We build lifting equipment to order for forestry crews, mountain building sites and relief teams. They want a battery-powered heavy-lift cargo quadcopter drone for places where a helicopter costs too much.

1. Payload: 80 kg slung underneath, for 10 minutes per flight at full load.
2. Power: two of our packs per flight, each 66.6 V nominal (75.6 V full), 35 Ah, 13 kg, 240 × 165 × 200 mm high. Loaded hover takes 22 kW at most, with rotors at no more than 2,200 rpm because of noise.
3. Mass without batteries: 37.6 kg.
4. Ready to fly, blades included, it fits a 3.6 m square. Packed for the van it fits 1.3 × 1.3 × 1.0 m high. The crew changes between the two by hand, without tools.
5. If a motor or a pack fails, the pilot must be able to drop the load and land under control.
6. The load connection takes a 13 mm master link and is proof-loaded to three times the payload. The pilot can drop the load in flight, and the ground crew can free it without power. Losing power must not drop it.
7. The pilot flies by hand and needs a view ahead and a view of the load.
8. Two separate ways to stop the motors, one on the craft and one on the transmitter. Neither may depend on the flight computer.
9. It works outdoors in rain and dust and lands on rough ground.
10. In the field, a motor or fuse is changed with hand tools and without soldering.
11. We expect 30 a year, each built for one customer. Cost to build, without batteries: €25,000. Details change between orders, so we don't want money tied up in tooling.

---

**What has to be lifted**

I allow 43 kg for the airframe, which is already above the target. With 26 kg of packs and 80 kg of load, take-off mass is 149 kg, or 1,460 N. That is 365 N per arm. At 22 kW the packs give 22,000 / 66.6 = 330 A. Ten minutes then use 55 Ah of the 70 Ah on board.

**Two rotors on each arm**

Four single rotors would be simplest, and inside a 3.6 m square they could be 1.7 m across. But when one of four stops, a pilot can't keep the craft level and on its heading. So each arm carries two rotors on one axis, turning opposite ways.

I use bought 49 inch folding propellers. Opposite axes are 2,000 mm apart and neighbours 1,414 mm, which leaves 170 mm between discs.

One pack feeds the four upper rotors and the other the four lower. Each set has two rotors of each hand, so either set alone stays balanced in yaw. With the load gone, four rotors carry 69 kg. That is 17 kg each, less than the 19 kg of normal loaded hover.

Each propeller sits directly on an outrunner motor, with no gearbox to weigh or wear. Hover takes 22,000 / 8 = 2,750 W per motor. At 90% efficiency and 230.4 rad/s that is 10.7 N m, against 11.3 N m lasting and 25 N m peak. The lasting margin is thin: the same power at 2,000 rpm would need 11.8 N m. The peak is 2.3 times hover, and I size the structure for it. Two 6002 bearings carry each shaft; hover thrust is 183 N against a static rating of 2.85 kN.

**Blades that straighten themselves**

Each blade turns on a 12 mm steel sleeve between a 7075 hub and a 4 mm strap. At peak speed, about 3,360 rpm, a 0.18 kg blade with its centre 0.25 m out pulls 0.18 × 352² × 0.25 = 5.6 kN. The strap takes about half, over 80 mm² beside its hole: 35 MPa.

A disc spring presses two PTFE washers with about 580 N. The friction, 0.7 to 1.4 N m, holds a folded blade against its 0.37 N m of weight, and the spin overcomes it.

**Arms that thrust holds shut**

Unplugging the arms would need power connectors opened in the mud every day, so they fold. With an upright pin they would fold sideways, and only a lock would keep them straight. I put the pin across the arm, 38 mm below the tube's axis. The arm folds down, and thrust presses the joint faces together.

At peak, a thrust of 2.34 × 365 N = 854 N at 614 mm, less the arm's own weight at 2.3 g, gives about 435 N m at the joint. If the upper edge of the faces takes it, 65 mm above the pin, that is 6.7 kN. The 8 mm pin in double shear then sees 67 MPa and its plastic bush 56 MPa. Contact lower on the faces would raise both, so this joint needs a load test.

On the ground the lock only holds the arm's weight, 38 N m. A clamping lever draws a steel cup over a cone that the joint splits, so the shape holds the arm. A hard landing multiplies those 38 N m, so the landing test has to load the lock too.

The joint is 386 mm from the centre. Folded, the lamp at the arm's end clears the floor by 42 mm, so the joint could move inward by no more than those 42 mm.

The arms are 50 × 46 mm carbon tube. Where the tube leaves its root clamp, peak bending is 854 N × 0.75 m on 3,480 mm³, or 184 MPa.

**A cross on top of a cage**

The four arm roots are one welded 6061 cross, so moments from opposite arms cancel in it. The cage below carries packs, load and landing. It is welded 6061 tube: a top frame of 30 mm square tube, a grid of 20 mm tube and four bent 28 mm legs. Doublers inside the legs back up the metal that welding softens. A moulded carbon frame would be lighter, but its moulds go against the cost aim and the wish for changes.

The load hangs from a lug under the grid. The end rails are the grid's weak place. At three times payload each takes up to 1,180 N between a leg 207 mm away and a post 85 mm away. With a 3 mm wall that would be 71 N m on 597 mm³, or 119 MPa if the ends turn freely. Welded 6061 yields near 110 MPa. So the end rails have a 5 mm wall: 71 N m on 736 mm³ is 96 MPa. Welded ends and the load beam lower the real figure, but the first cage must be proof-loaded.

**Dropping the load**

An electromagnet or a powered grip would let go when power fails. I use a pivoted hook whose tail rests on a cut-away shaft. The load acts 17 mm from the pivot and the shaft 70 mm, so 785 N becomes 191 N, aimed through the shaft's centre. Turning it takes 191 N × 6 mm × 0.3 = 0.34 N m, for friction at tail and bushes together. The servo gives 1 N m lasting and 3.2 N m at stall.

A hand lever turns the same shaft. In flight the servo bars that lever. The throat is 16 mm wide for the 13 mm link.

**Power, signals and stops**

The leads run inside the tubes and cross each hinge in a conduit. Slack lies in waves in the outer tube, because folding lengthens the path by about 38 × π/2 = 60 mm. Fuses and busbars hang from the roof of a box under the hub.

The arming switch and the transmitter's cut each close the throttle gates directly. A broken stop lead doesn't stop the motors in flight, so the flight controller won't arm until it has seen both lines work.

The flight controller stands on a steel plate and four soft mounts: √(1,000 N/m / 0.22 kg) / 2π = 10.7 Hz. In empty hover the rotors turn at about 2,200 / 60 × √(69 / 149) = 25 Hz, and 10.7 Hz stays under half of that even if they slow to 23 Hz. One camera looks ahead. The frame hides the ground from it, so a second looks down and back at the load.

**Making thirty a year**

Nothing needs a mould. Hood, power box and aerial holders are printed in nylon powder. Plates are laser-cut, and the cage is sawn, coped and welded in a jig. Pods, controller cases and hinges are milled from solid, so their pockets have cutter-sized corners. The pods are two like halves, so one part serves above and below. Blades, tubes, motor kits, controller boards, servo and connectors are bought.

**Assembly and service**

The cage is welded, drilled and coated. Saddles and trays go on, then the cross with its power box, then deck, hinges and outer tubes. Motors are closed on the bench and set on the pods, where their plugs mate by themselves. Their four screws lean out 20° so that a straight driver passes the other motor. A door under the power box gives access to all ten bolted fuses.

**Check against the brief**

1. Payload and 10 minutes: to be tested; 55 of 70 Ah on paper.
2. Packs: met, with 244 × 169 mm between tray rods and walls, and 245 mm of height between the rods and the power box, for a pack 200 mm high. 22 kW and 2,200 rpm: to be tested, with motor torque the first thing to measure.
3. Mass: missed. I estimate 42.8 kg against 37.6 kg. I see no cheap way to lose 5.2 kg: can you accept that?
4. Sizes: met, 3.24 m tip to tip and 1.13 × 1.13 × 0.90 m packed. No tools: met, but the hinge has no damper, so someone must hold the arm while it is unlocked. At the pod that takes 38 N m / 0.614 m = 62 N, so one hand can hold it while the other turns the lever. A printed label beside each lever, not drawn in the model, warns of it.
5. Failed motor: to be tested. Its partner would need 21 N m, and the controller allows 25 N m for 10 s, long enough to drop the load. Failed pack: missed for one of the two. Full load on four rotors takes about 2^1.5 = 2.8 times their hover power, or 467 A, and a pack is held to 300 A, so the craft sinks until the load is dropped. The release runs from one pack's converter only, so that a short outside the hood can't reach the other. Lose that pack and the load can't be dropped from the air, and both cameras go dark. Still to be worked out is a supply board that feeds release and cameras from both converters, yet keeps the flight controller and the radio link running through a short in their leads, made on the bench. It must also shed the lights when a pack is lost: the leads' 4.5 A and the radio link's 0.5 A would leave the flight controller nothing of one converter's 5 A. The model below doesn't have this board, and it can't be released without it.
6. Link size, and holding the load without power: met. Proof load and release under load: to be tested. Freeing by hand: met with the servo in its ready position, where 0.34 N m of friction and under 0.1 N m from the spring take about 23 N on the lever's 19 mm arm. If power fails while the servo bars the lever, the crew has to force the dead servo back, which is to be tested. If a hand can't do it, the servo's horn needs a coupling that the crew can undo.
7. View ahead: met, with the middle of the lens 8.5 mm higher than the corner cap in front of it. View of the load: met. If the lower camera looked forward over the work light, the light would hide the load. So its lens stands behind the light and looks 30° back from straight down. The hook then lies 25° off the lens's axis, and a load on the longest sling at most 30°, while a 120° lens sees 60° to each side.
8. Stops: two paths provided; to be tested.
9. Rain, dust and rough landings: to be tested.
10. Field changes: met, with screws and plugs only.
11. Cost: not costed, so €25,000 isn't shown. Bought parts, milling, welding and assembly have to be priced before release. The welded cage, like pod halves, bought motor kits and tool-free processes serve the cost aim and the volume.

design.py (build123d, millimetres) builds the pieces and their assembly, and ends with product, the parts list, where each made piece names the folder of its shop programs. Its other words: bodies: what moves as one, the first standing still; joins: how the copies of a body hold; joints: a tree, each at 0 in the pose drawn; stops: copies that meet at the end of a range; followers: pushed along until they touch; springs: their two ends; cables: drawn only; order: each copy with the way it comes from, and how far; show: about six seconds of the product at work; carries: the load of its use; yearly: how many are made in a year; spec: the ratings, loads, sizes and flows of such a product; drives: what moves each axis; tools: tool points with their payload; balances: it walks, flies, swims or balances; tolerances: datums, sizes and fits that matter, by piece. Part 1 of 5:

FILE: design.py
"""Heavy-lift cargo quadcopter drone: four folding arms, eight rotors in coaxial pairs, 80 kg on a release hook."""
import math

from build123d import *


# ---- Layout: the arms lie along x and y, the nose points between -x and -y
REACH, ARM_Z, NOSE_ANGLE = 1000, 760, 225
TUBE_D, TUBE_BORE = 50, 46
SPLIT = 0.5  # half the gap of a split clamp
PITCH = {3: 0.5, 4: 0.7, 5: 0.8, 6: 1, 8: 1.25}
CLEAR = {3: 3.4, 4: 4.5, 5: 5.5, 6: 6.6, 8: 8.5}
SUNK_HEAD = 2.24  # an ISO 10642 head, in thread diameters

# ---- Cage
CAGE = 207  # from the centre to a leg's axis, along x and y
BAR, BAR_WALL, BAR_ROUND, FRAME_TOP = 30, 2, 0.5, 728
BAR_CAP_HOLE, BAR_PLATE_HOLE, BAR_SOCKET_HOLE, BAR_ACCESS = 170, 100, 130, 10
RIVET_HOLE, RIVET_HEAD, RIVET_HEAD_H, RIVET_L, RIVET_THREAD = 6, 6.9, 0.5, 10, 4.5  # blind rivet nut M4
LEG_D, LEG_WALL, LEG_BEND, LEG_FOOT = 28, 2, 180, 110
DOUBLER_D, DOUBLER_BORE, DOUBLER_L, PLUG_WELD = 23.9, 16, 140, 8  # inside each leg, where the rails are welded on
SLEEVE_D, SLEEVE_BORE, SLEEVE_ARC = 42, 27, 30
LEG_DROP = FRAME_TOP - BAR - LEG_BEND - SLEEVE_D / 2
GRID_Z, GRID_D, GRID_WALL, TAPPED_WALL = 403, 20, 3, 5  # the end rails and the tubes that take the trays' screws are thicker
DRAIN_D, DRAIN_AT = 3, 22  # vents a closed tube for welding, this far from the joint's axis
GRID_TOP, GRID_UNDER = GRID_Z + GRID_D / 2, GRID_Z - GRID_D / 2
RAIL_SHORT, BEAM_SHORT = 10.5, 4  # a coped tube is sawn this far from the axis that it meets
RAIL_LIGHT_HOLE = 145
POST, POST_WALL, POST_X, POST_SHORT = 15, 1.5, 85, 7
BRACE_W, BRACE_T, BRACE_AT = 15, 5, 170
BRACE_L = (BRACE_AT + GRID_D) * math.sqrt(2)
BRACKET_T, BRACKET_OUT, BRACKET_HALF, BRACKET_RIM = 10, 64, 44, 10
BRACKET_HOLLOW, CORD_D, CORD_W, CORD_LAYERS = 6, 4, 28, 2
LUG_T, LUG_HALF, LUG_DROP, LUG_R, LUG_HOLE = 8, 150, 19, 16, 18  # its flanks stiffen the cross beams
TRAY_L, TRAY_W, ANGLE, ANGLE_T, ANGLE_HOLE = 270, 175, 30, 3, 17
TRAY_BOLT = TRAY_W / 2 - ANGLE_HOLE
ROD_D, ROD_X, ROD_Z, ROD_THREAD = 10, 127, 23, 12
ROD_L = TRAY_W - 2 * ANGLE_T
CAP_LEG, CAP_WALL, CAP_TOP, CAP_NOSE, CAP_NOSE_W, WHIP_AT = 50, 3, 7, 56, 28, 42
WHIP_L = 186
BAND_W, BAND_T, BAND_ROOM, BAND_AT, LEG_BANDS = 4.8, 1.3, 5.2, 145, (90, 200)  # cable ties

# ---- Nose plates, in the nose's frame: x forward
PLATE_T = 3
CLINCH_HOLE, CLINCH_D, CLINCH_H, CLINCH_SHANK = 5.4, 7.9, 2, 0.9  # self-clinching nut M4
CAMERA_PLATE, CAMERA_X, CAMERA_HOLE = (203, 233), 218, 18
LIGHT_PLATE, LIGHT_PLATE_HALF = (225, 272), 118
LIGHT_X, LIGHT_HOLE, LIGHT_DROP = 253, 108, 40
DRIVER_Y, DRIVER_HOLE = -76, 16
LOAD_CAMERA_AT, LOAD_CAMERA_HOLE, LOAD_CAMERA_TILT = (241, 84), 10, 30  # looks this far back from straight down, behind the work light

# ---- Hub and arm roots
CORE, CORE_H, CORE_CORNER = 80, 60, 10
CORE_SOCKET, CORE_REGISTER, CORE_PORT, CORE_DRAIN = 48, 12, 36, 4
CORE_WELL, CORE_ROOF, CORE_HOLE, CORE_SCREW, CORE_THREAD = 50, 9, 28, 26, 9
LINER_BORE, LINER_L, LINER_FLANGE, LINER_FLANGE_T = 25, 11, 35, 1.5  # guards the leads in the core's roof
LINER_SEAT = (LINER_FLANGE + 0.5, LINER_FLANGE_T)
SPIGOT_BORE, SPIGOT_SHOULDER, SPIGOT_END, SPIGOT_D, SPIGOT_SCREW = 38, 97, 250, 45.9, 135
SPIGOT_PILOT, SPIGOT_PILOT_L = CORE_SOCKET - 0.05, CORE_REGISTER - 1
SPIGOT_START = CORE / 2 - SPIGOT_PILOT_L
ROOT_R, ROOT_L, ROOT_W, ROOT_ROUND, ROOT_THREAD = 214, 72, 66, 28, 11
ROOT_H = ARM_Z - FRAME_TOP
ROOT_BOLT, ROOT_BOLT_THREAD, ROOT_SCREW, ROOT_SEAT, ROOT_SPOT = 22, 9.5, (18, 28.5), 10, 8
STUB_R, STUB_W, STUB_TOP, STUB_D, STUB_H, STUB_EAR = 275, 30, 52, 27, 48, (8, 33)

# ---- Arm hinge, from the joint face on the tube's axis
HINGE_R, HINGE_L, HINGE_D, HINGE_PASSAGE, HINGE_MOUTH, FOLD = 386, 84, 58, 34, 1.5, 90
SOCKET_FLOOR, KNUCKLE_FLOOR = 12, 20  # where the tubes end
EAR_OUT, EAR_H, EAR_FILLET, EAR_L, EAR_LAND, EAR_RUNOUT = 37, 7, 8.5, 30, 29.3, 6.5
PINCH_X, PINCH_Y, PINCH_SEAT, PINCH_SPOT = (77, 63), 32, 6, 8
SLIT, SLIT_SAW, SLIT_END, SLIT_Y = 1.5, 50, 50, 48
LOCATE_X, LOCATE_SEAT, LOCATE_SPOT, LOCATE_HOLE = 65, 28.7, 8, 4.2
PIN_D, PIN_DROP, PIN_PLAY, PIN_HEAD, PIN_HEAD_H = 8, 38, 0.03, 12, 2
CLIP_D, CLIP_T, PIN_TAIL = 7, 0.9, 2
FORK_W, FORK_GAP, FORK_STOP, HEAD_L = 32, 16.2, 15, 24
EYE_R, EYE_W, GUSSET_L = 8, 16, 48
BUSH_D, BUSH_HOLE, BUSH_L = 10.06, 10, 15  # a plastic bush, sold oversize, which leaves 25 MPa in the eye
HEAD_W, HEAD_TOP, LOCK_X = 26, 31, 9
CONE_R, CONE_LOW, CONE_ANGLE, CONE_ROOM, CONE_W = 15, 27, 30, 7, 16  # the joint face splits this cone, and the knuckle keeps only this width of it
CUP_D, CUP_LOW, CUP_ROOF, CUP_TOP, CUP_EDGE = 34, 28, 34, 38, 3
CUP_BORE, KEEPER, KEEPER_PLAY = 7, (6, 12, 0.8), 0.2  # the cup floats on the stud, over a retaining clip
LEVER_STUD, LOCK_TURNS, LOCK_INSERT = 20, 4, (8, 10)

# ---- Pod, from the rotor's axis on the tube's axis, x outward
POD_BACK, POD_FRONT, POD_END, POD_W, POD_TOP = -54, 44, 50, 57, 50
POD_EAR, POD_LEDGE, POD_SHOULDER, POD_COLUMN, POD_ROUND = 6, 18, 28, 50, 12
POD_BOLTS, POD_BOLT_Y, POD_BOSS, POD_SPANNER = [-42 + 25 * k for k in range(4)], 32.5, 5.5, 11.5
RIBS, RIB_W, RIB_FILLET, RIB_EAR = [(a + b) / 2 for a, b in (POD_BOLTS[:2], POD_BOLTS[2:])], 10, 6.2, 7  # their ears take the motor's screws
MOTOR_SCREW_Y, MOTOR_SCREW_LEAN, MOTOR_SCREW_GRIP, MOTOR_SCREW_SPOT, MOTOR_THREAD = 31.5, 20, 6, 8, 8.5  # they lean out, so that a straight driver passes the other motor
NECK_END, NECK_UNDER, NECK_FLOOR, CHANNEL_W, CHANNEL_END, NECK_SCREW = -97, 26, 29, 40, -33, (-82, 42)
ROOM_CORNER = 8.5  # of channel and cable room
CAVITY, CAVITY_W, CAVITY_TOP = (-46, 26), 34, 41  # cable room
POD_DOWEL, DOWEL_D, DOWEL_HOLE, DOWEL_L, DOWEL_Z = 30, 4, 3.98, 10, 22.5  # clocks the pod on the tube
TUBE_END, TUBE_SLOT, TUBE_SLOT_X, RUBBER_T = 38, (32, 22), 6, 4
GUARD_Z, GUARD_WALL, GUARD_PLAY = (19, 27), 1.5, 0.1  # lines the slot
PILOT_D, PILOT_H = 40, 2
PILOT_SEAT, POD_POCKET = (PILOT_D + 0.05, PILOT_H + 0.5), (24, 6.5)
CASE_X, CASE_L, CASE_W, CASE_H, CASE_STEP, CASE_TOP_W = -100, 100, 52, 28, 18, 46
CASE_NOSE, CASE_NOSE_W, CASE_NOSE_H, CASE_CORNER = 42, 39.9, 25, 3  # the nose roofs the channel as far as the motor
NOSE_ROOM_X, NOSE_ROOM_W, NOSE_ROOM_H, CASE_ROOM_CORNER = 23, 34, 22, 6.5
FIN_GAP, FIN_PITCH, FIN_FIRST, FIN_ROWS, FIN_LANES = 3, 7, 6.5, 8, 6
CASE_GROOVES, GROOVE_W, GROOVE_DEPTH = ((-12.5, CASE_H), (-0.5, CASE_NOSE_H)), 5, 4  # x, and the face that each is cut in
END_SCREW = (21.5, 13)
CASE_ROOM, CASE_ROOM_H, CASE_WAY, GLAND_X, GLAND_SIZE = (86, 38), 16, 20, -5.5, (20.6, 18)
LEAD_D, SIGNAL_D, LEAD_PITCH, SUPPLY_Z, PHASE_Z = 5, 3, 6.5, 3.5, 12  # 6 mm2 silicone leads, heights in the controller's case
SUPPLY_LEADS = [(LEAD_PITCH, LEAD_D, "red"), (-LEAD_PITCH, LEAD_D, "black"), (0, SIGNAL_D, "white")]  # y, d: plus, minus, throttle with its ground
PHASE_LEADS = [(-LEAD_PITCH, LEAD_D, "red"), (0, LEAD_D, "yellow"), (LEAD_PITCH, LEAD_D, "black")]
SUPPLY_JOINT, SUPPLY_SIZE, MOTOR_SIZE, PLUG_NOSE = -9, (23, 26, 14), (14, 29.9, 9.9), 8  # sealed connectors: x of the supply's, and the size of each socket
HOLDER_BACK, HOLDER_PLAY, PLUG_FLANGE = -49, 0.1, (32, 0.8)  # the motor's socket stands in a holder, and its plug in the motor's base
LID_T, LID_SCREW, LID_THREAD = 1.5, (41, 22.5), 6
TIE_X, TIE_Z, TIE_T, TIE_END, TIE_WAIST = (-73, -20), 4, 2, 14, 8
LENS_FLANGE, LENS_FLANGE_H, LENS_D, LENS_H, LENS_ROUND, LENS_WALL = 58, 4, 46, 16, 6, 4
LENS_SPIGOT, LENS_SPIGOT_L, LENS_ROOF, LAMP_D, LAMP_SEAT, BOARD_T = 49.9, 6, 10, 43, -4, 1.6
LENS_GROOVE_D, LENS_GROOVE_W, LENS_SCREW_LEAN = 48, 3.2, 55  # for a set screw in each pod half

# ---- Motor, from the pod's top face
BASE_BOSS, BASE_D, BASE_LOW, BASE_HIGH, BASE_SHOULDER = 95, 114, 3, 6, 70
BASE_TOWER, BASE_WAIST, BASE_GROOVE = 40, 29, 60
VENTS, VENT_R, VENT_SIZE, WINDOWS, WINDOW_R, WINDOW_SIZE = 24, 51.5, (7, 5), 4, 40.5, (30, 10)
STATOR_D, STATOR_BORE, STATOR_Z, STATOR_H, SLOTS, POLES = 111, 66, 11, 25, 36, 42
BOND, RING_FIT, SHAFT_FIT = 0.04, 0.08, 0.04  # play of the stator's bonded seat; interference of the bell in the ring and of the shaft in the bell
RING_D, RING_BORE, RING_LOW, RING_TOP, AIR_GAP = 122, 118, 8, 41, 0.5
BEARING_BORE, BEARING_D, BEARING_W, BEARING_Z = 15, 32, 9, (1, 29)
BASE_TOP = BEARING_Z[1] + BEARING_W
BELL_D, BELL_LIP, BELL_LIP_BORE, BELL_UNDER, BELL_TOP, BELL_EDGE = 121, 36.5, 112, 48, 51, 1
BELL_HUB, BELL_HUB_LOW, BELL_SEAT, BELL_BORE = 46, 40, 52, 16
PORTS, PORT_D, PORT_R, PORT_H = 18, 16, 62.5, 6  # the fan's windows, each the bite of a round cutter
COLLAR_D, SHAFT_HEAD, SHAFT_TOP, SHAFT_THREAD, SPACER_BORE, SHAFT_WASHER = 19, 20, 56, 16, 15.1, (6.4, 20, 3)

# ---- Propeller
PIVOT_R, HUB_T, HUB_R, HUB_END_R, HUB_CIRCLE, HUB_COUNTERBORE, HUB_SINK = 42, 12, 25, 16, 34, 9.5, 5.5
PIVOT_D, PIVOT_BORE, PIVOT_SINK, PIVOT_HEAD, PIVOT_HEAD_H = 12, 6.2, 2.5, 18, 1.5
BLADE_BUSH, WASHER_D, WASHER_T = 14, 32, 1
BLADE_ROOT_R, BLADE_ROOT_T, STRAP_T, STRAP_END_R, STRAP_WAIST = 17, 12, 4, 16, 20
SPRING_D, SPRING_BORE, SPRING_T = 25, 12.2, 0.7  # DIN 2093 C 25
SPRING_FITTED = 1  # 1.6 when free: 580 N and 0.7 to 1.4 N m of friction, against 0.37 of the blade's weight; the last 0.3 takes up flap and the scatter of strap, root and washers
BLADE_Z = BELL_SEAT + HUB_T + WASHER_T + BLADE_ROOT_T / 2
STRAP_Z = BLADE_Z + BLADE_ROOT_T / 2 + WASHER_T
SPRING_Z = STRAP_Z + STRAP_T
PIVOT_FOOT, PIVOT_TOP = BELL_SEAT + HUB_T - PIVOT_SINK, SPRING_Z + SPRING_FITTED
BLADE = [  # from the pivot; leading edge ahead, up; chord; pitch angle; thickness; squareness
    (0, 16, 0, 32, 0, 11, 1), (8, 16, 0, 32, 0, 11, 1), (16, 16, 0, 32, 0, 11, 1), (30, 19, 2, 41, 5, 11, 0.6), (45, 23, 5, 60, 15, 11, 0.3), (62, 26, 8, 77, 20, 10, 0.1),
    (85, 27, 9, 84, 21, 9, 0), (120, 27, 9, 83, 20, 8.5, 0), (170, 26, 9, 78, 18, 8, 0), (240, 25, 9, 73, 15, 7, 0), (330, 24, 10, 65, 12, 6, 0),
    (420, 22, 11, 56, 10, 5, 0), (490, 20, 12, 49, 9, 4, 0), (535, 16, 13, 42, 9, 3.5, 0), (563, 7, 12, 31, 9, 3, 0), (580, -7, 9, 17, 9, 2, 0)]
CAMBER = 0.04
ROTOR_ANGLES = [87, 86, 0, 1, 90, 90, -9, -1]  # from x: upper and lower of the right, far, left and near arm
BLADE_ANGLES = [(-4, 4), (2, -2), (2, -1), (-2, 2), (-1, 2), (0, 0), (0, 0), (-2, 2)]
HANDS = [1, -1, -1, 1, 1, -1, -1, 1]  # 1: anticlockwise from above

# ---- Hood, deck and power box, in the nose's frame
HOOD, HOOD_Z, HOOD_H, HOOD_CORNER, HOOD_EDGE, HOOD_DRAFT, HOOD_WALL = 260, 789, 108, 26, 20, 1, 2
DECK, DECK_T, DECK_CORNER, DECK_Z = 253, 3, 22.5, ARM_Z + CORE_H / 2
STAY_R, HOOD_TAPE = 150, (3, 2)  # the deck's corners are screwed to the arms, which lifts its first mode to 140 Hz; foam tape closes the gap round it
HOOD_SCREW = (50, 119)
PILOT_X, PILOT_SIZE, DAMPER_AT, DAMPER_H, DAMPED_T = 80, (44, 98), (14, 42), 15, 4  # flight controller and the steel plate under it
BOARD_X, BOARD_SIZE, BOARD_HOLE, BOARD_LIFT = -76, (64, 104), (27, 47), 7
LAMP_PLUGS, PILOT_PLUG = [(x, -24) for x in (3, 10.5, 18, 25.5)], (16, 20)  # on the supply board
INLET_PLUGS, OUTLET_PLUGS = [(-24, 33), (-24, -33)], [(27.5, 37.5), (27.5, -37.5)]
RADIO_PLUG, CAMERA_PLUGS, LIGHT_PLUG, RELEASE_PLUG = (-24, -14), [(26, 14.5), (26, 5.5)], (26, -3.5), (26, 25)
BOARD_CORNER, BOARD_SCREW_HOLE, STANDOFF_D = 3, 3.2, 4.2
SIDE_Y, CONVERTER_X, RADIO_X, UNIT_HOLE, SWITCH_AT = 83, 46, 50, 37, (-9, -95)
GATE_AT, GATE_SIZE, GATE_HOLE, GATE_PITCH, GATE_ROWS = (-62, -SIDE_Y), (80, 44), (36, 18), 7.6, (-16, 17)  # throttle board
GATE_INLETS = [(side * 2 * GATE_PITCH, GATE_ROWS[0]) for side in (-1, 1)]  # upper rotors, lower rotors
GATE_OUTLETS = [[(x + (k - 1.5) * GATE_PITCH, GATE_ROWS[1]) for k in range(4)] for x, _ in GATE_INLETS]
SAFE_PLUG, CUT_PLUG, SENSE_PLUG = (34, -6), (-34, -2), (0, GATE_ROWS[0])
DECK_WAY_R, DECK_WAY, SWITCH_HOLE = 115, 16, 6.2  # cable holes
BOX_L, BOX_W, BOX_H, BOX_WALL, BOX_LID_T = 260, 76, 37.5, 2.5, 2  # the box hangs open side down; its heights run down from the lid
BOX_END_SCREW, BOX_SIDE_SCREW, BOX_TAPE, BOX_TAPE_FITTED = (123, 31), (81, 32.5), 3, 2.2
DOOR_HOLE = 3.8  # takes up the scatter of two printed pieces
BOX_TOP = ARM_Z - CORE_H / 2 - BOX_LID_T
BOX_WAY, BOX_COLLAR, BOX_BARRIER, BOX_DRAINS, BOX_GROMMET, PACK_LEAD = 44, 48, (46.5, 19), [(0, 22), (81, 0), (122, 0)], 13, 9
BUS_L, BUS_W, BUS_T, BUS_Z, BUS_LUG, BUS_FIX = 88, 18, 6, 12, 27, 39  # minus
BUS_ROWS, BUS_COLUMN, BUS_FEED, FEED_D = (3.5, 10.5), 4, (15.5, 0), 3
PLUS_X, PLUS_L, PLUS_T, PLUS_Z, PLUS_LUG, PLUS_FIX = (90, 115), 58, 5, 14, (109, 4), (-10, -23)  # one fuse bar for each pack
FUSE_X, FUSE_SPAN, FUSE_PITCH, FUSE_W, TAB_T = 81, 30, 11.5, 11, 1
TERMINAL_D, TERMINAL_L, TERMINAL_SEAT, TERMINAL_SEAT_H, CONTACT_WASHER_T = 7, 8, 10, 2, 1.2
PLUS_WAYS, PLUS_FEED = ((4.5, 17), (12, 13.5)), (0, -12.5)  # where the plus leads pass the well's gland
LUG_AXIS, LUG_PALM = 5.5, 2.5

# ---- Sling and release, from the link's lower bolt
SHACKLE_Z, SHACKLE_WIRE, SHACKLE_W, SHACKLE_H = 323.8, 7, 22, 31
SHACKLE_OUT = SHACKLE_W / 2 + SHACKLE_WIRE + 0.2
SHACKLE_TIP = -SHACKLE_OUT - 11
LINK_L, LINK_W, LINK_T = 48, 18, 8
CHEEK_T, CHEEK_RIGHT, THROAT_W, THROAT_TOP = 5, 32, 16, -75  # takes a master link of 13 mm, EN 1677-4
HOOK_AT, HOOK_T, HOOK_R, HOOK_BAR, HOOK_TAIL, HOOK_BORE, HOOK_OPEN = (-17, -100), 7.5, 9.5, (33, 4), 10, 8.02, 80
HOOK_TAB, HOOK_FINGER, HOOK_NOSE = (24, -15), (20, 24), ((4, 1), (HOOK_TAIL, 5.5))  # thumb tab; the finger that the link pushes; the tail's ramp, back and down
LATCH_D, LATCH_RISE, LATCH_BITE, LATCH_FLAT, LATCH_TURN = 12, 70, 1.5, 3, 90
LATCH_AT = (HOOK_AT[0] + LATCH_D / 2, HOOK_AT[1] + LATCH_RISE)
LATCH_HEAD, LATCH_HEAD_H, LATCH_DOG, LATCH_DOG_H, LATCH_PLAY = 22, 3.3, (4.5, 3.5), 3, 0.05
LATCH_STUB, LATCH_FLATS, LATCH_GAP, LATCH_CUT, LATCH_FREE = 9, 6, 0.2, 9, 100
LATCH_BUSH_HOLE, LATCH_BUSH_D = 14, 14.06  # plastic bushes in the cheeks, sold oversize
LOCKING_PIN_D, LOCKING_PIN_L, LOCKING_PIN_R = 3, 6, 8
LEVER_T, LEVER_HUB, LEVER_LUG, LEVER_ARM, CRANK = 3, 7, (16, 6), (19, 9), 12  # length and width of the lug and of the finger's arm
COIL_D, COIL_WIRE, COILS, COIL_FREE, NECK_D, ANCHOR_H = 4.5, 0.5, 30, 22.5, 2, 4
STOP_D, STOP_ARM, STOP_RISE, STOP_PLAY = 8, 41, 50, 0.5  # the play lets the latch spring back in behind the tail
HOOK_SHUT = -round(math.degrees(STOP_PLAY / STOP_RISE), 2)
STOPS = [(HOOK_AT[0] - HOOK_TAIL - STOP_D / 2 - STOP_PLAY, HOOK_AT[1] + STOP_RISE),
         (HOOK_AT[0] + STOP_ARM * math.sin(math.radians(HOOK_OPEN)) + STOP_D / 2 * math.cos(math.radians(HOOK_OPEN)),
          HOOK_AT[1] + STOP_ARM * math.cos(math.radians(HOOK_OPEN)) - STOP_D / 2 * math.sin(math.radians(HOOK_OPEN)))]
SERVO_LIFT, SERVO_EAR_T, HORN_W, HORN_ARM = 18, 2.5, 8.4, 6.8
SERVO_HOLES = [(x, y) for x in (14.65, -34.85) for y in (-5, 5)]  # standard servo case

LOW, HIGH = (Align.CENTER, Align.CENTER, Align.MIN), (Align.CENTER, Align.CENTER, Align.MAX)
FLIP, TO_X, TO_BACK = Rot(180, 0, 0), Rot(0, 90, 0), Rot(0, -90, 0)
TO_Y, TO_NEAR = Rot(-90, 0, 0), Rot(90, 0, 0)


def corners(x, y):
    return [(i * x, j * y) for i in (-1, 1) for j in (-1, 1)]


def polar(radius, angles):
    return [(radius * math.cos(math.radians(a)), radius * math.sin(math.radians(a))) for a in angles]


def on_nose(x, y):
    """A point of the cage in the nose's frame."""
    return -(x + y) / math.sqrt(2), (x - y) / math.sqrt(2)


def at(points, z=0, turn=Rot()):
    return [Pos(x, y, z) * turn for x, y in points]


def holes(places, d, depth):
    with Locations(*places):
        Cylinder(d / 2, depth, align=HIGH, mode=Mode.SUBTRACT)


def tapped(places, m, depth):
    """Blind thread, with the tap drill's hole two pitches deeper."""
    holes(places, m, depth)
    holes(places, m - PITCH[m], depth + 2 * PITCH[m])


def turned(profile):
    """Revolves (radius, z) points about z."""
    with BuildSketch(Plane.XZ) as section:
        Polygon(*profile, align=None)
    revolve(section.sketch, Axis.Z)


def inside_corners(builder):
    face = builder.face()
    ring = [Vector(x, y) for x, y in polar(0.2, range(5, 360, 30))]
    return [v for v in face.outer_wire().vertices() if sum(face.is_inside(Vector(v) + step) for step in ring) > 6]


# ======== Cage: welded 6061 tube

def frame_bar(extra):
    half = CAGE + BAR / 2
    with BuildPart() as bar:
        with BuildSketch():
            Polygon((-half, -BAR / 2), (half, -BAR / 2), (half - BAR, BAR / 2), (BAR - half, BAR / 2), align=None)
        extrude(amount=BAR / 2, both=True)
        with BuildSketch(Plane.YZ):
            RectangleRounded(BAR, BAR, BAR_ROUND)
            Rectangle(BAR - 2 * BAR_WALL, BAR - 2 * BAR_WALL, mode=Mode.SUBTRACT)
        extrude(amount=half, both=True, mode=Mode.INTERSECT)
        holes(at([(-ROOT_BOLT, 0), (ROOT_BOLT, 0)], BAR / 2), CLEAR[5], BAR_WALL)
        holes(at([(-ROOT_BOLT, 0), (ROOT_BOLT, 0)], -BAR / 2, FLIP), BAR_ACCESS, BAR_WALL)  # the saddle's bolts pass in here
        holes(at([(x, 0) for x in (-BAR_CAP_HOLE, BAR_CAP_HOLE, *extra)], BAR / 2), RIVET_HOLE, BAR_WALL)
    return bar.part


END_BAR_HOLES, SIDE_BAR_HOLES = (-BAR_PLATE_HOLE,), (-BAR_SOCKET_HOLE, -BAR_PLATE_HOLE, BAR_PLATE_HOLE)


def make_end_bar():
    return frame_bar(END_BAR_HOLES)


def make_side_bar():
    return frame_bar(SIDE_BAR_HOLES)


def leg_line(start):
    """The leg's axis from an angle of its bend to the foot's end, in XZ below the leg's top."""
    with BuildLine(Plane.XZ) as line:
        CenterArc((LEG_BEND, -LEG_DROP), LEG_BEND, 180 + start, 90 - start)
        Line((LEG_BEND, -LEG_DROP - LEG_BEND), (LEG_BEND + LEG_FOOT, -LEG_DROP - LEG_BEND))
    return line.line


LEG_GRID = GRID_Z + BAR - FRAME_TOP
LEG_PLUG = Rot(0, 0, 135) * Pos(LEG_D / 2, 0, LEG_GRID) * TO_X  # a rail's end covers it


def make_leg():
    with BuildPart() as leg:
        with BuildSketch(Plane.XY.offset(-LEG_DROP)) as section:
            Circle(LEG_D / 2)
            Circle(LEG_D / 2 - LEG_WALL, mode=Mode.SUBTRACT)
        extrude(amount=LEG_DROP)
        sweep(section.sketch, path=leg_line(0))
        holes([LEG_PLUG], PLUG_WELD, LEG_D / 2)
    return leg.part


def make_leg_doubler():
    """Takes half of the landing moment where welding has softened the leg."""
    with BuildPart() as doubler:
        Cylinder(DOUBLER_D / 2, DOUBLER_L)
        chamfer(doubler.edges().filter_by(GeomType.CIRCLE), 1)
        Hole(DOUBLER_BORE / 2)
    return doubler.part


def make_foot_sleeve():
    with BuildPart() as sleeve:
        with BuildSketch(Plane.YZ.offset(LEG_BEND + LEG_FOOT)) as section:
            with Locations((0, -LEG_DROP - LEG_BEND)):
                Circle(SLEEVE_D / 2)
                Circle(SLEEVE_BORE / 2, mode=Mode.SUBTRACT)
        extrude(amount=-LEG_FOOT)
        revolve(section.sketch.moved(Pos(-LEG_FOOT, 0, 0)), Axis((LEG_BEND, 0, -LEG_DROP), (0, 1, 0)), SLEEVE_ARC)
    return sleeve.part


def make_marker_strap():
    with BuildPart() as strap:
        with BuildSketch(Plane.YZ):
            with Locations((0, 2)):
                Circle(SLEEVE_D / 2 + 2)
            Circle(SLEEVE_D / 2 - 0.6, mode=Mode.SUBTRACT)  # drawn tight into the foam
        extrude(amount=12, both=True)
    return strap.part


def drain(span):
    return [Pos(span / 2 - DRAIN_AT, 0, -GRID_D / 2) * FLIP]


def coped_tube(span, short, mate_d, mate_turn, threads=(), through=(), wall=GRID_WALL):
    """Grid tube along x between two tubes whose axes are span apart."""
    with BuildPart() as tube:
        with BuildSketch(Plane.YZ):
            Circle(GRID_D / 2)
            Circle(GRID_D / 2 - (TAPPED_WALL if threads else wall), mode=Mode.SUBTRACT)
        extrude(amount=span / 2 - short, both=True)
        with Locations(*at([(-span / 2, 0), (span / 2, 0)], 0, mate_turn)):
            Cylinder(mate_d / 2, 2 * GRID_D, mode=Mode.SUBTRACT)
        holes(drain(span), DRAIN_D, GRID_D / 2)
        for x in threads:
            holes(at([(x, 0)], GRID_D / 2), 4, GRID_D / 2)
        for x in through:
            holes(at([(x, 0)], GRID_D / 2), CLEAR[4], GRID_D)
    return tube.part


RAIL_TRAY_HOLES = (-CAGE / 2 - TRAY_BOLT, -CAGE / 2 + TRAY_BOLT)


def make_end_rail():
    return coped_tube(2 * CAGE, RAIL_SHORT, LEG_D, Rot(), through=[-RAIL_LIGHT_HOLE], wall=TAPPED_WALL)


def make_side_rail():
    return coped_tube(2 * CAGE, RAIL_SHORT, LEG_D, Rot(), RAIL_TRAY_HOLES, [RAIL_LIGHT_HOLE])


def make_load_beam():
    return coped_tube(2 * CAGE, BEAM_SHORT, GRID_D, TO_Y)


def make_cross_beam():
    return coped_tube(CAGE, BEAM_SHORT, GRID_D, TO_Y, (-TRAY_BOLT, TRAY_BOLT))


POST_DRAIN = [Pos(0, POST / 2, DRAIN_AT) * TO_Y]


def make_post():
    with BuildPart() as post:
        with BuildSketch(Plane.XY.offset(POST_SHORT)):
            Rectangle(POST, POST)
            Rectangle(POST - 2 * POST_WALL, POST - 2 * POST_WALL, mode=Mode.SUBTRACT)
        extrude(amount=FRAME_TOP - BAR - GRID_Z - POST_SHORT)
        with Locations(TO_X):
            Cylinder(GRID_D / 2, 2 * POST, mode=Mode.SUBTRACT)
        holes(POST_DRAIN, DRAIN_D, POST_WALL)
    return post.part


def make_brace():
    with BuildPart() as brace:
        with BuildSketch():
            Trapezoid(BRACE_L + BRACE_W, BRACE_W, 45)
        extrude(amount=BRACE_T / 2, both=True)
    return brace.part


def make_stowage_bracket():
    """Its rim anchors the cord that lashes a folded arm and its blades; the hollow edge keeps clear of the lower blades."""
    with BuildPart() as bracket:
        with BuildSketch() as plan:
            Polygon((-GRID_D / 2, -12), (0, -12), (BRACKET_OUT, -BRACKET_HALF), (BRACKET_OUT, BRACKET_HALF), (0, 12), (-GRID_D / 2, 12), align=None)
            with Locations((BRACKET_OUT - BRACKET_HOLLOW + 90, 0)):
                Circle(90, mode=Mode.SUBTRACT)
            fillet(plan.vertices().filter_by(lambda v: v.X < 1 or abs(v.Y) > BRACKET_HALF - 1), 4.5)
        extrude(amount=-BRACKET_T)
        with BuildSketch() as window:
            Polygon((12, -7), (BRACKET_OUT - BRACKET_HOLLOW - BRACKET_RIM, -25), (BRACKET_OUT - BRACKET_HOLLOW - BRACKET_RIM, 25), (12, 7), align=None)
            fillet(window.vertices(), 4.5)
        extrude(amount=-BRACKET_T, mode=Mode.SUBTRACT)
    return bracket.part


def make_stowage_cord():
    """Stretched by 44%, it goes round the rim, the folded tube and both pairs of blades; for flight it is wound on the rim in two layers, drawn as one band."""
    wound = CORD_LAYERS * CORD_D
    with BuildPart() as cord:
        with BuildSketch(Plane.XZ):
            RectangleRounded(BRACKET_RIM + 2 * wound, BRACKET_T + 2 * wound, wound)
            Rectangle(BRACKET_RIM, BRACKET_T, mode=Mode.SUBTRACT)
        extrude(amount=CORD_W / 2, both=True)
    return cord.part


def cable_tie(inside):
    """Drawn tight round a section, with its head on the side of the leads, -x."""
    with BuildPart() as tie:
        with BuildSketch():
            offset(inside, BAND_T)
            with Locations((inside.bounding_box().min.X, 0)):
                Rectangle(5.6, 8, align=(Align.MAX, Align.CENTER))
            add(inside, mode=Mode.SUBTRACT)
        extrude(amount=BAND_W / 2, both=True)
    return tie.part


def make_frame_tie():
    with BuildSketch() as section:
        half = BAR / 2
        Polygon((half, -half), (half, half), (-half, half), (-half - BAND_ROOM, half - 4), (-half - BAND_ROOM, 4 - half), (-half, -half), align=None)
    return cable_tie(section.sketch)


def make_leg_tie():
    with BuildSketch() as section:
        Circle(LEG_D / 2)
        with Locations((-LEG_D / 2, 0)):
            Rectangle(2 * BAND_ROOM, 15)
    return cable_tie(section.sketch)


def make_sling_lug():
    with BuildPart() as lug:
        with BuildSketch():
            with Locations((0, -2.5)):
                Rectangle(2 * LUG_HALF, 5)
            with Locations((0, -LUG_DROP)):
                Circle(LUG_R)
            make_hull()
        extrude(amount=LUG_T / 2, both=True)
        holes(at([(0, -LUG_DROP)], LUG_T / 2), LUG_HOLE, LUG_T)
    return lug.part


TRAY_HOLES = at([(k * CAGE / 2, ANGLE_HOLE) for k in (-1, 0, 1)], ANGLE_T)
ROD_HOLES = at([(-ROD_X, 0), (ROD_X, 0)], ROD_Z, TO_NEAR)


def make_tray_angle():
    with BuildPart() as angle:
        with BuildSketch(Plane.YZ):
            Polygon((0, 0), (ANGLE, 0), (ANGLE, ANGLE_T), (ANGLE_T, ANGLE_T), (ANGLE_T, ANGLE), (0, ANGLE), align=None)
        extrude(amount=TRAY_L / 2, both=True)
        holes(ROD_HOLES, CLEAR[5], ANGLE_T)
        with Locations(*TRAY_HOLES):  # the pack lies flat on the angle
            CounterSinkHole(CLEAR[4] / 2, 2 * SUNK_HEAD, ANGLE_T, 90)
    return angle.part


def make_tray_rod():
    with BuildPart() as rod:
        Cylinder(ROD_D / 2, ROD_L)
        chamfer(rod.edges().filter_by(GeomType.CIRCLE), 0.5)
        tapped([Pos(0, 0, ROD_L / 2), Pos(0, 0, -ROD_L / 2) * FLIP], 5, ROD_THREAD)
    return rod.part


CAP_SCREWS = [(BAR_CAP_HOLE - CAGE, 0), (0, BAR_CAP_HOLE - CAGE)]


def make_corner_cap():
    """Covers a mitre of the frame and carries a whip aerial; z = 0 is the frame's top."""
    half, out, diagonal = BAR / 2, BAR / 2 + CAP_WALL, Rot(0, 0, 45)
    with BuildPart() as cap:
        with BuildSketch(Plane.XY.offset(CAP_TOP)):
            Polygon((-CAP_LEG, -half), (-half, -half), (-half, -CAP_LEG), (out, -CAP_LEG), (out, out), (-CAP_LEG, out), align=None)
            with Locations(diagonal * Pos(CAP_NOSE / 2, 0)):
                RectangleRounded(CAP_NOSE, CAP_NOSE_W, 3)
        extrude(amount=-CAP_TOP - BAR)
        chamfer(cap.faces().sort_by(Axis.Z)[-1].edges(), 1)
        with Locations((half + 0.2, half + 0.2, 0)):
            Box(2 * CAP_LEG, 2 * CAP_LEG, BAR, align=(Align.MAX,) * 3, mode=Mode.SUBTRACT)
        with Locations(diagonal * Pos(34, 0, -8)):  # room and groove for the coaxial lead
            Box(32, 14, 24, mode=Mode.SUBTRACT)
        with Locations(diagonal):
            Box(50, 6, 4, align=LOW, mode=Mode.SUBTRACT)
        holes([diagonal * Pos(WHIP_AT, 0, -BAR) * FLIP], 7, 12)
        holes(at(CAP_SCREWS, CAP_TOP), CLEAR[4], CAP_TOP)
        holes(at(CAP_SCREWS, CAP_TOP), 9, CAP_TOP - 4)
        holes(at(CAP_SCREWS, 0, FLIP), RIVET_HEAD + 1, RIVET_HEAD_H)
    return cap.part


CAMERA_PLATE_HOLES = [on_nose(-CAGE, -BAR_PLATE_HOLE), on_nose(-BAR_PLATE_HOLE, -CAGE)]
CAMERA_HOLES = [(CAMERA_X, -CAMERA_HOLE), (CAMERA_X, CAMERA_HOLE)]
LIGHT_PLATE_HOLES = [on_nose(-CAGE, -RAIL_LIGHT_HOLE), on_nose(-RAIL_LIGHT_HOLE, -CAGE)]
LIGHT_HOLES = [(LIGHT_X, -LIGHT_HOLE), (LIGHT_X, LIGHT_HOLE)]
DRIVER_HOLES = [(LIGHT_X, DRIVER_Y - DRIVER_HOLE), (LIGHT_X, DRIVER_Y + DRIVER_HOLE)]
LOAD_CAMERA_HOLES = [(LOAD_CAMERA_AT[0], LOAD_CAMERA_AT[1] + side * LOAD_CAMERA_HOLE) for side in (-1, 1)]


def make_camera_plate():
    back, front = CAMERA_PLATE
    corner = (CAGE + BAR / 2) * math.sqrt(2)
    with BuildPart() as plate:
        with BuildSketch() as plan:
            Polygon((back, back - corner), (front, front - corner), (front, corner - front), (back, corner - back), align=None)
            fillet(plan.vertices(), 2)
        extrude(amount=PLATE_T)
        holes(at(CAMERA_PLATE_HOLES + CAMERA_HOLES, PLATE_T), CLEAR[4], PLATE_T)
    return plate.part


def make_light_plate():
    back, front = LIGHT_PLATE
    with BuildPart() as plate:
        with BuildSketch():
            with Locations(((back + front) / 2, 0)):
                RectangleRounded(front - back, 2 * LIGHT_PLATE_HALF, 4)
        extrude(amount=PLATE_T)
        holes(at(LIGHT_HOLES + DRIVER_HOLES + LOAD_CAMERA_HOLES, PLATE_T), CLEAR[4], PLATE_T)
        holes(at(LIGHT_PLATE_HOLES, PLATE_T), CLINCH_HOLE, PLATE_T)
    return plate.part


# ======== Hub and arm roots

CORE_SIDES = [Rot(0, 0, 90 * k) * Pos(CORE / 2, 0, 0) * TO_X for k in range(4)]
CORE_TOP_HOLES = corners(CORE_SCREW, CORE_SCREW)
CORE_UNDER_HOLES = [(-CORE_SCREW, -CORE_SCREW), (CORE_SCREW, CORE_SCREW)]
CORE_DRAINS = [Rot(0, 0, a) * Pos((CORE - CORE_CORNER) / math.sqrt(2), 0, RUBBER_T + (CORE_DRAIN - CORE_H) / 2) * TO_X for a in (135, 315)]  # just above the well's gland


def make_hub_core():
    with BuildPart() as core:
        Box(CORE, CORE, CORE_H)
        chamfer(core.edges().filter_by(Axis.Z), CORE_CORNER)
        holes([Pos(0, 0, -CORE_H / 2) * FLIP], CORE_WELL, CORE_H - CORE_ROOF)
        holes([Pos(0, 0, CORE_H / 2)], CORE_HOLE, CORE_ROOF)
        holes([Pos(0, 0, CORE_H / 2)], *LINER_SEAT)
        holes(CORE_SIDES, CORE_SOCKET, CORE_REGISTER)
        holes(CORE_SIDES, CORE_PORT, CORE / 2)
        with Locations(*CORE_SIDES):
            Cone(CORE_SOCKET / 2 - 0.5, CORE_SOCKET / 2 + 0.5, 1, align=HIGH, mode=Mode.SUBTRACT)
        holes(CORE_DRAINS, CORE_DRAIN, CORE / 2)
        tapped(at(CORE_TOP_HOLES, CORE_H / 2) + at(CORE_UNDER_HOLES, -CORE_H / 2, FLIP), 4, CORE_THREAD)
    return core.part


SPIGOT_L, SPIGOT_STEP = SPIGOT_END - SPIGOT_START, SPIGOT_SHOULDER - SPIGOT_START
SPIGOT_OUTSIDE = [(SPIGOT_D / 2 - 1, SPIGOT_L), (SPIGOT_D / 2, SPIGOT_L - 1), (SPIGOT_D / 2, SPIGOT_STEP), (TUBE_D / 2, SPIGOT_STEP)]
SPIGOT_FOOT = [(SPIGOT_PILOT / 2 - 0.5, 0), (SPIGOT_PILOT / 2, 0.5), (SPIGOT_PILOT / 2, SPIGOT_PILOT_L), (TUBE_D / 2, SPIGOT_PILOT_L)]
SPIGOT_HOLES = [Pos(-SPIGOT_D / 2, 0, r - SPIGOT_START) * TO_BACK for r in (SPIGOT_SCREW, STAY_R)]  # they clock the arm, so they are drilled in the welded cross


def make_hub_spigot():
    """Reaches on under the root clamp, so that the carbon tube isn't crushed."""
    with BuildPart() as spigot:
        turned([(SPIGOT_BORE / 2, SPIGOT_L - 1), (SPIGOT_BORE / 2 + 1, SPIGOT_L), *SPIGOT_OUTSIDE, *SPIGOT_FOOT[::-1], (SPIGOT_BORE / 2, 0)])
        holes(SPIGOT_HOLES, 4, SPIGOT_D / 2)
    return spigot.part


ROOT_BOLTS = [(CAGE - ROOT_R, -ROOT_BOLT), (CAGE - ROOT_R, ROOT_BOLT)]


def make_root_saddle():
    with BuildPart() as saddle:
        with Locations((0, 0, -SPLIT)):
            Box(ROOT_L, ROOT_W, ROOT_H - SPLIT, align=HIGH)
        with Locations(TO_X):
            Cylinder(TUBE_D / 2, ROOT_L, mode=Mode.SUBTRACT)
        tapped(at(corners(*ROOT_SCREW), -SPLIT), 4, ROOT_THREAD)
        tapped(at(ROOT_BOLTS, -ROOT_H, FLIP), 5, ROOT_BOLT_THREAD)
    return saddle.part


def make_root_cap():
    with BuildPart() as cap:
        with Locations((0, 0, SPLIT)):
            Box(ROOT_L, ROOT_W, ROOT_H - SPLIT, align=LOW)
        fillet(cap.edges().filter_by(Axis.X).group_by(Axis.Z)[-1], ROOT_ROUND)
        with Locations(TO_X):
            Cylinder(TUBE_D / 2, ROOT_L, mode=Mode.SUBTRACT)
        holes(at(corners(*ROOT_SCREW), ROOT_H), ROOT_SPOT, ROOT_H - ROOT_SEAT)
        holes(at(corners(*ROOT_SCREW), ROOT_SEAT), CLEAR[4], ROOT_SEAT)
    return cap.part


def make_inner_tube():
    length = HINGE_R - SOCKET_FLOOR - SPIGOT_SHOULDER
    with BuildPart() as tube:
        with BuildSketch(Plane.YZ):
            Circle(TUBE_D / 2)
            Circle(TUBE_BORE / 2, mode=Mode.SUBTRACT)
        extrude(amount=length)
        holes(at([(r - SPIGOT_SHOULDER, 0) for r in (SPIGOT_SCREW, STAY_R, HINGE_R - LOCATE_X)], TUBE_D / 2), LOCATE_HOLE, 5)
    return tube.part


def make_outer_tube():
    """From just past the rotor's axis back to the hinge."""
    with BuildPart() as tube:
        with BuildSketch(Plane.YZ.offset(TUBE_END)):
            Circle(TUBE_D / 2)
            Circle(TUBE_BORE / 2, mode=Mode.SUBTRACT)
        extrude(amount=HINGE_R + KNUCKLE_FLOOR - REACH - TUBE_END)
        with BuildSketch():
            with Locations((TUBE_SLOT_X, 0)):
                SlotOverall(*TUBE_SLOT)
            with Locations((POD_DOWEL, 0)):
                Circle(DOWEL_D / 2 + 0.1)
        extrude(amount=TUBE_D, both=True, mode=Mode.SUBTRACT)
        holes(at([(HINGE_R + LOCATE_X - REACH, 0)], TUBE_D / 2), LOCATE_HOLE, 5)
    return tube.part


def make_slot_liner():
    """Keeps the leads off the raw carbon of the tube's slot."""
    length, width = (size - 2 * GUARD_PLAY for size in TUBE_SLOT)
    low, top = GUARD_Z
    with BuildPart() as liner:
        with BuildSketch(Plane.XY.offset(low)):
            SlotOverall(length + 2 * GUARD_WALL, width + 2 * GUARD_WALL)
        extrude(amount=top - low)
        with Locations(TO_X):
            Cylinder(TUBE_D / 2, 2 * length, mode=Mode.SUBTRACT)
        with BuildSketch(Plane.XY.offset(low)):
            SlotOverall(length, width)
        extrude(amount=top - low)
        with BuildSketch(Plane.XY.offset(low)):
            SlotOverall(length - 2 * GUARD_WALL, width - 2 * GUARD_WALL)
        extrude(amount=top - low, mode=Mode.SUBTRACT)
    return liner.part


def aerial_clamp(socket):
    with BuildPart() as half:
        with Locations(TO_X):
            Cylinder(HINGE_D / 2, STUB_W)
        with Locations((0, 0, SPLIT)):
            Box(STUB_W, 2 * STUB_EAR[1] + 9, 4 if socket else 10, align=LOW)
        if socket:
            Cylinder(STUB_W / 2 - 0.5, STUB_TOP, align=LOW)
            holes([Pos(0, 0, STUB_TOP)], 7, 12)
            with Locations((0, 0, 36)):  # window for the coaxial lead
                Box(5, STUB_W + 2, 9, mode=Mode.SUBTRACT)
        split(bisect_by=Plane.XY.offset(SPLIT))
        with Locations(TO_X):
            Cylinder(TUBE_D / 2, STUB_W, mode=Mode.SUBTRACT)
        holes(at(corners(*STUB_EAR), SPLIT, FLIP), CLEAR[3] if socket else 2.4, 10)
    return half.part


def make_aerial_mount():
    return aerial_clamp(True)


def make_aerial_clamp():
    return aerial_clamp(False)


# ======== Arm hinge: thrust shuts the joint faces; the lever screws a cup down over a split cone, which draws them together and holds the arm's weight

def sleeve_section(ears=False, head=False, fork=False):
    r = HINGE_D / 2
    lean = 2 * math.atan(FORK_W / 2 / r)
    y, z = r * math.sin(lean), -r * math.cos(lean)
    with BuildSketch() as section:
        Circle(r)
        Polygon((-y, z), (-FORK_W / 2, -r), (FORK_W / 2, -r), (y, z), align=None)  # flat keel, tangent to the round
        if ears:
            Rectangle(2 * EAR_OUT, 2 * EAR_H)
            fillet(section.vertices().filter_by(lambda v: abs(abs(v.Y) - EAR_H) < 0.01 and abs(v.X) < r), EAR_FILLET)
        if fork:
            Rectangle(FORK_W, PIN_DROP + FORK_STOP, align=(Align.CENTER, Align.MAX))
        if head:
            Rectangle(HEAD_W, HEAD_TOP, align=(Align.CENTER, Align.MIN))
            fillet(inside_corners(section), EAR_FILLET)
    return Plane.YZ * section.sketch


def hinge_sleeve(side, floor):
    """The tube's seat, slit and pinched, on one side of the joint face."""
    with BuildPart() as sleeve:
        extrude(sleeve_section(ears=True), amount=side * HINGE_L, dir=(1, 0, 0))
        with BuildSketch():
            with Locations(*[(side * (HINGE_L - EAR_L - 50), y * (EAR_LAND + 20)) for y in (-1, 1)]):
                RectangleRounded(100, 40, EAR_RUNOUT)
        extrude(amount=HINGE_D, both=True, mode=Mode.SUBTRACT)
        end = Pos(side * HINGE_L, 0, 0) * Rot(0, 90 * side, 0)
        holes([end], TUBE_D, HINGE_L - floor)
        holes([end], HINGE_PASSAGE, HINGE_L)
        with Locations(end):
            Cone(TUBE_D / 2 - 0.2, TUBE_D / 2 + 0.8, 1, align=HIGH, mode=Mode.SUBTRACT)
        with Locations(Rot(0, -90 * side, 0)):  # the leads' conduit slides over this edge as the arm folds
            Cone(HINGE_PASSAGE / 2 - 0.5, HINGE_PASSAGE / 2 + HINGE_MOUTH, HINGE_MOUTH + 0.5, align=HIGH, mode=Mode.SUBTRACT)
        with BuildSketch():
            with Locations(*[(side * (SLIT_END + 30), y * SLIT_Y) for y in (-1, 1)]):
                SlotCenterToCenter(60, SLIT_SAW)
        extrude(amount=SLIT / 2, both=True, mode=Mode.SUBTRACT)
        holes(at(pinch_screws(side), 20), PINCH_SPOT, 20 - PINCH_SEAT)
        holes(at(pinch_screws(side), PINCH_SEAT), CLEAR[4], PINCH_SEAT)
        holes(at(pinch_screws(side)), 4, 14)
        holes(at([(side * LOCATE_X, 0)], LOCATE_SEAT + 2), LOCATE_SPOT, 2)
        holes(at([(side * LOCATE_X, 0)], LOCATE_SEAT), 4, 6)
    return sleeve.part


def pinch_screws(side):
    return [(side * x, y) for x in PINCH_X for y in (-PINCH_Y, PINCH_Y)]


def cone_radius(z):
    return CONE_R - (z - CONE_LOW) * math.tan(math.radians(CONE_ANGLE))


LOCK_FLAT = (LOCK_X - CONE_R - CONE_ROOM, LOCK_X + CONE_R + CONE_ROOM)


def lock_relief():
    """What is cut from the heads of both halves to leave the cone standing."""
    with BuildPart() as relief:
        with Locations((LOCK_X, 0, CONE_LOW)):
            Box(LOCK_FLAT[1] - LOCK_FLAT[0], HINGE_D, HEAD_TOP - CONE_LOW, align=LOW)
            Cone(CONE_R, cone_radius(HEAD_TOP), HEAD_TOP - CONE_LOW, align=LOW, mode=Mode.SUBTRACT)
    return relief.part


def make_hinge_socket():
    keel, stop, foot = -HINGE_D / 2, PIN_DROP - HINGE_D / 2, -PIN_DROP - FORK_STOP
    with BuildPart() as socket:
        add(hinge_sleeve(-1, SOCKET_FLOOR))
        extrude(sleeve_section(head=True, fork=True) - sleeve_section(), amount=-HEAD_L, dir=(1, 0, 0))
        add(lock_relief(), mode=Mode.SUBTRACT)
        with BuildSketch(Plane.XZ):
            Polygon((-HEAD_L, keel - 6), (-stop, foot), (-HEAD_L, foot), align=None)
        extrude(amount=FORK_W, both=True, mode=Mode.SUBTRACT)
        with BuildSketch(Plane.XZ):  # fork: round where the knuckle passes, square where it stops the fold
            with Locations((0, -PIN_DROP)):
                Circle(EYE_R)
                Rectangle(stop, FORK_STOP, align=(Align.MIN, Align.MAX))
        extrude(amount=FORK_W / 2, both=True)
        with Locations((0, 0, keel)):
            Box(3 * HEAD_L, FORK_GAP, PIN_DROP, align=HIGH, mode=Mode.SUBTRACT)
        holes([Pos(0, FORK_W / 2, -PIN_DROP) * TO_Y], PIN_D, FORK_W)
    return socket.part

def make_hinge_knuckle():
    keel = -HINGE_D / 2
    with BuildPart() as knuckle:
        add(hinge_sleeve(1, KNUCKLE_FLOOR))
        extrude(sleeve_section(head=True) - sleeve_section(), amount=LOCK_FLAT[1], dir=(1, 0, 0))
        add(lock_relief(), mode=Mode.SUBTRACT)
        with Locations(*at([(LOCK_X, side * CONE_W) for side in (-1, 1)], CONE_LOW)):  # the cup bears only opposite the socket's segment
            Box(2 * CONE_R, CONE_W, HEAD_TOP - CONE_LOW, align=LOW, mode=Mode.SUBTRACT)
        holes(at([(LOCK_X, 0)], HEAD_TOP), LOCK_INSERT[0], HEAD_TOP)
        with BuildSketch(Plane.XZ):
            with Locations((0, -PIN_DROP)):
                Circle(EYE_R)
            Polygon((0, keel), (0, -PIN_DROP - EYE_R), (3, -PIN_DROP - EYE_R), (GUSSET_L, keel - 1), (GUSSET_L, keel), align=None)
        extrude(amount=EYE_W / 2, both=True)
        holes([Pos(0, EYE_W / 2, -PIN_DROP) * TO_Y], BUSH_HOLE, EYE_W)
    return knuckle.part


CUP_INSIDE = [(cone_radius(z), z) for z in (CUP_LOW, CUP_ROOF)]


def make_lock_cup():
    """It stands still while the stud turns in it, and floats 0.5 each way, so that it wedges both segments alike; 1 of draw is left under its rim.
    Four turns lift it clear of the cone on the retaining clip, and leave nine in the knuckle's self-locking insert."""
    with BuildPart() as cup:
        turned([*CUP_INSIDE, (0, CUP_ROOF), (0, CUP_TOP), (CUP_D / 2 - CUP_EDGE, CUP_TOP), (CUP_D / 2, CUP_TOP - CUP_EDGE), (CUP_D / 2, CUP_LOW)])
        holes([Pos(0, 0, CUP_TOP)], CUP_BORE, CUP_TOP - CUP_ROOF)
    return cup.part


def pin_profile(grip):
    """Headed pin with a groove for a DIN 6799 clip, from the head's underside."""
    r, groove = (PIN_D - PIN_PLAY) / 2, -grip - 0.2
    tail = groove - CLIP_T - 0.1
    return [(0, PIN_HEAD_H), (PIN_HEAD / 2 - 0.5, PIN_HEAD_H), (PIN_HEAD / 2, PIN_HEAD_H - 0.5), (PIN_HEAD / 2, 0), (r, 0), (r, groove),
            (CLIP_D / 2, groove), (CLIP_D / 2, tail), (r, tail), (r, tail - PIN_TAIL + 0.5), (r - 0.5, tail - PIN_TAIL), (0, tail - PIN_TAIL)]


HOOK_GRIP = LINK_T + 2 * CHEEK_T


def make_hinge_pin():
    with BuildPart() as pin:
        turned(pin_profile(FORK_W))
    return pin.part


def make_hook_pin():
    with BuildPart() as pin:
        turned(pin_profile(HOOK_GRIP))
    return pin.part


def make_lock_lever():
    """Adjustable clamping lever M6 x 20, lever 45."""
    with BuildPart() as lever:
        for x, z, w, h in [(0, 14, 9, 7), (14, 17, 8, 6), (29, 24, 9, 6), (45, 27, 9.5, 5.5)]:
            with BuildSketch(Plane.YZ.offset(x)):
                with Locations((0, z)):
                    Ellipse(w / 2, h / 2)
        loft()
        turned([(0, -LEVER_STUD), (2.4, -LEVER_STUD), (3, 0.6 - LEVER_STUD), (3, 0), (7, 0), (7.5, 0.5), (7.5, 3.5), (6, 4), (7, 4.5), (6.2, 19), (5, 20), (3.3, 20), (3.3, 19), (0, 19)])
    return lever.part


# ======== Pod: two like halves, each with a motor and a speed controller

POD_BOLT_HOLES = [(x, y) for x in POD_BOLTS for y in (-POD_BOLT_Y, POD_BOLT_Y)]
MOTOR_HOLES = [Pos(x, side * MOTOR_SCREW_Y, 0) * Rot(side * MOTOR_SCREW_LEAN, 0, 0) * FLIP for x in RIBS for side in (-1, 1)]  # on the motor's face, toward the heads
LENS_SCREW = Rot(-LENS_SCREW_LEAN, 0, 0) * Pos(POD_END - LENS_SPIGOT_L / 2, 0, POD_SHOULDER)


def slab(x0, x1, width):
    return Pos((x0 + x1) / 2, 0) * Rectangle(x1 - x0, width, mode=Mode.PRIVATE)
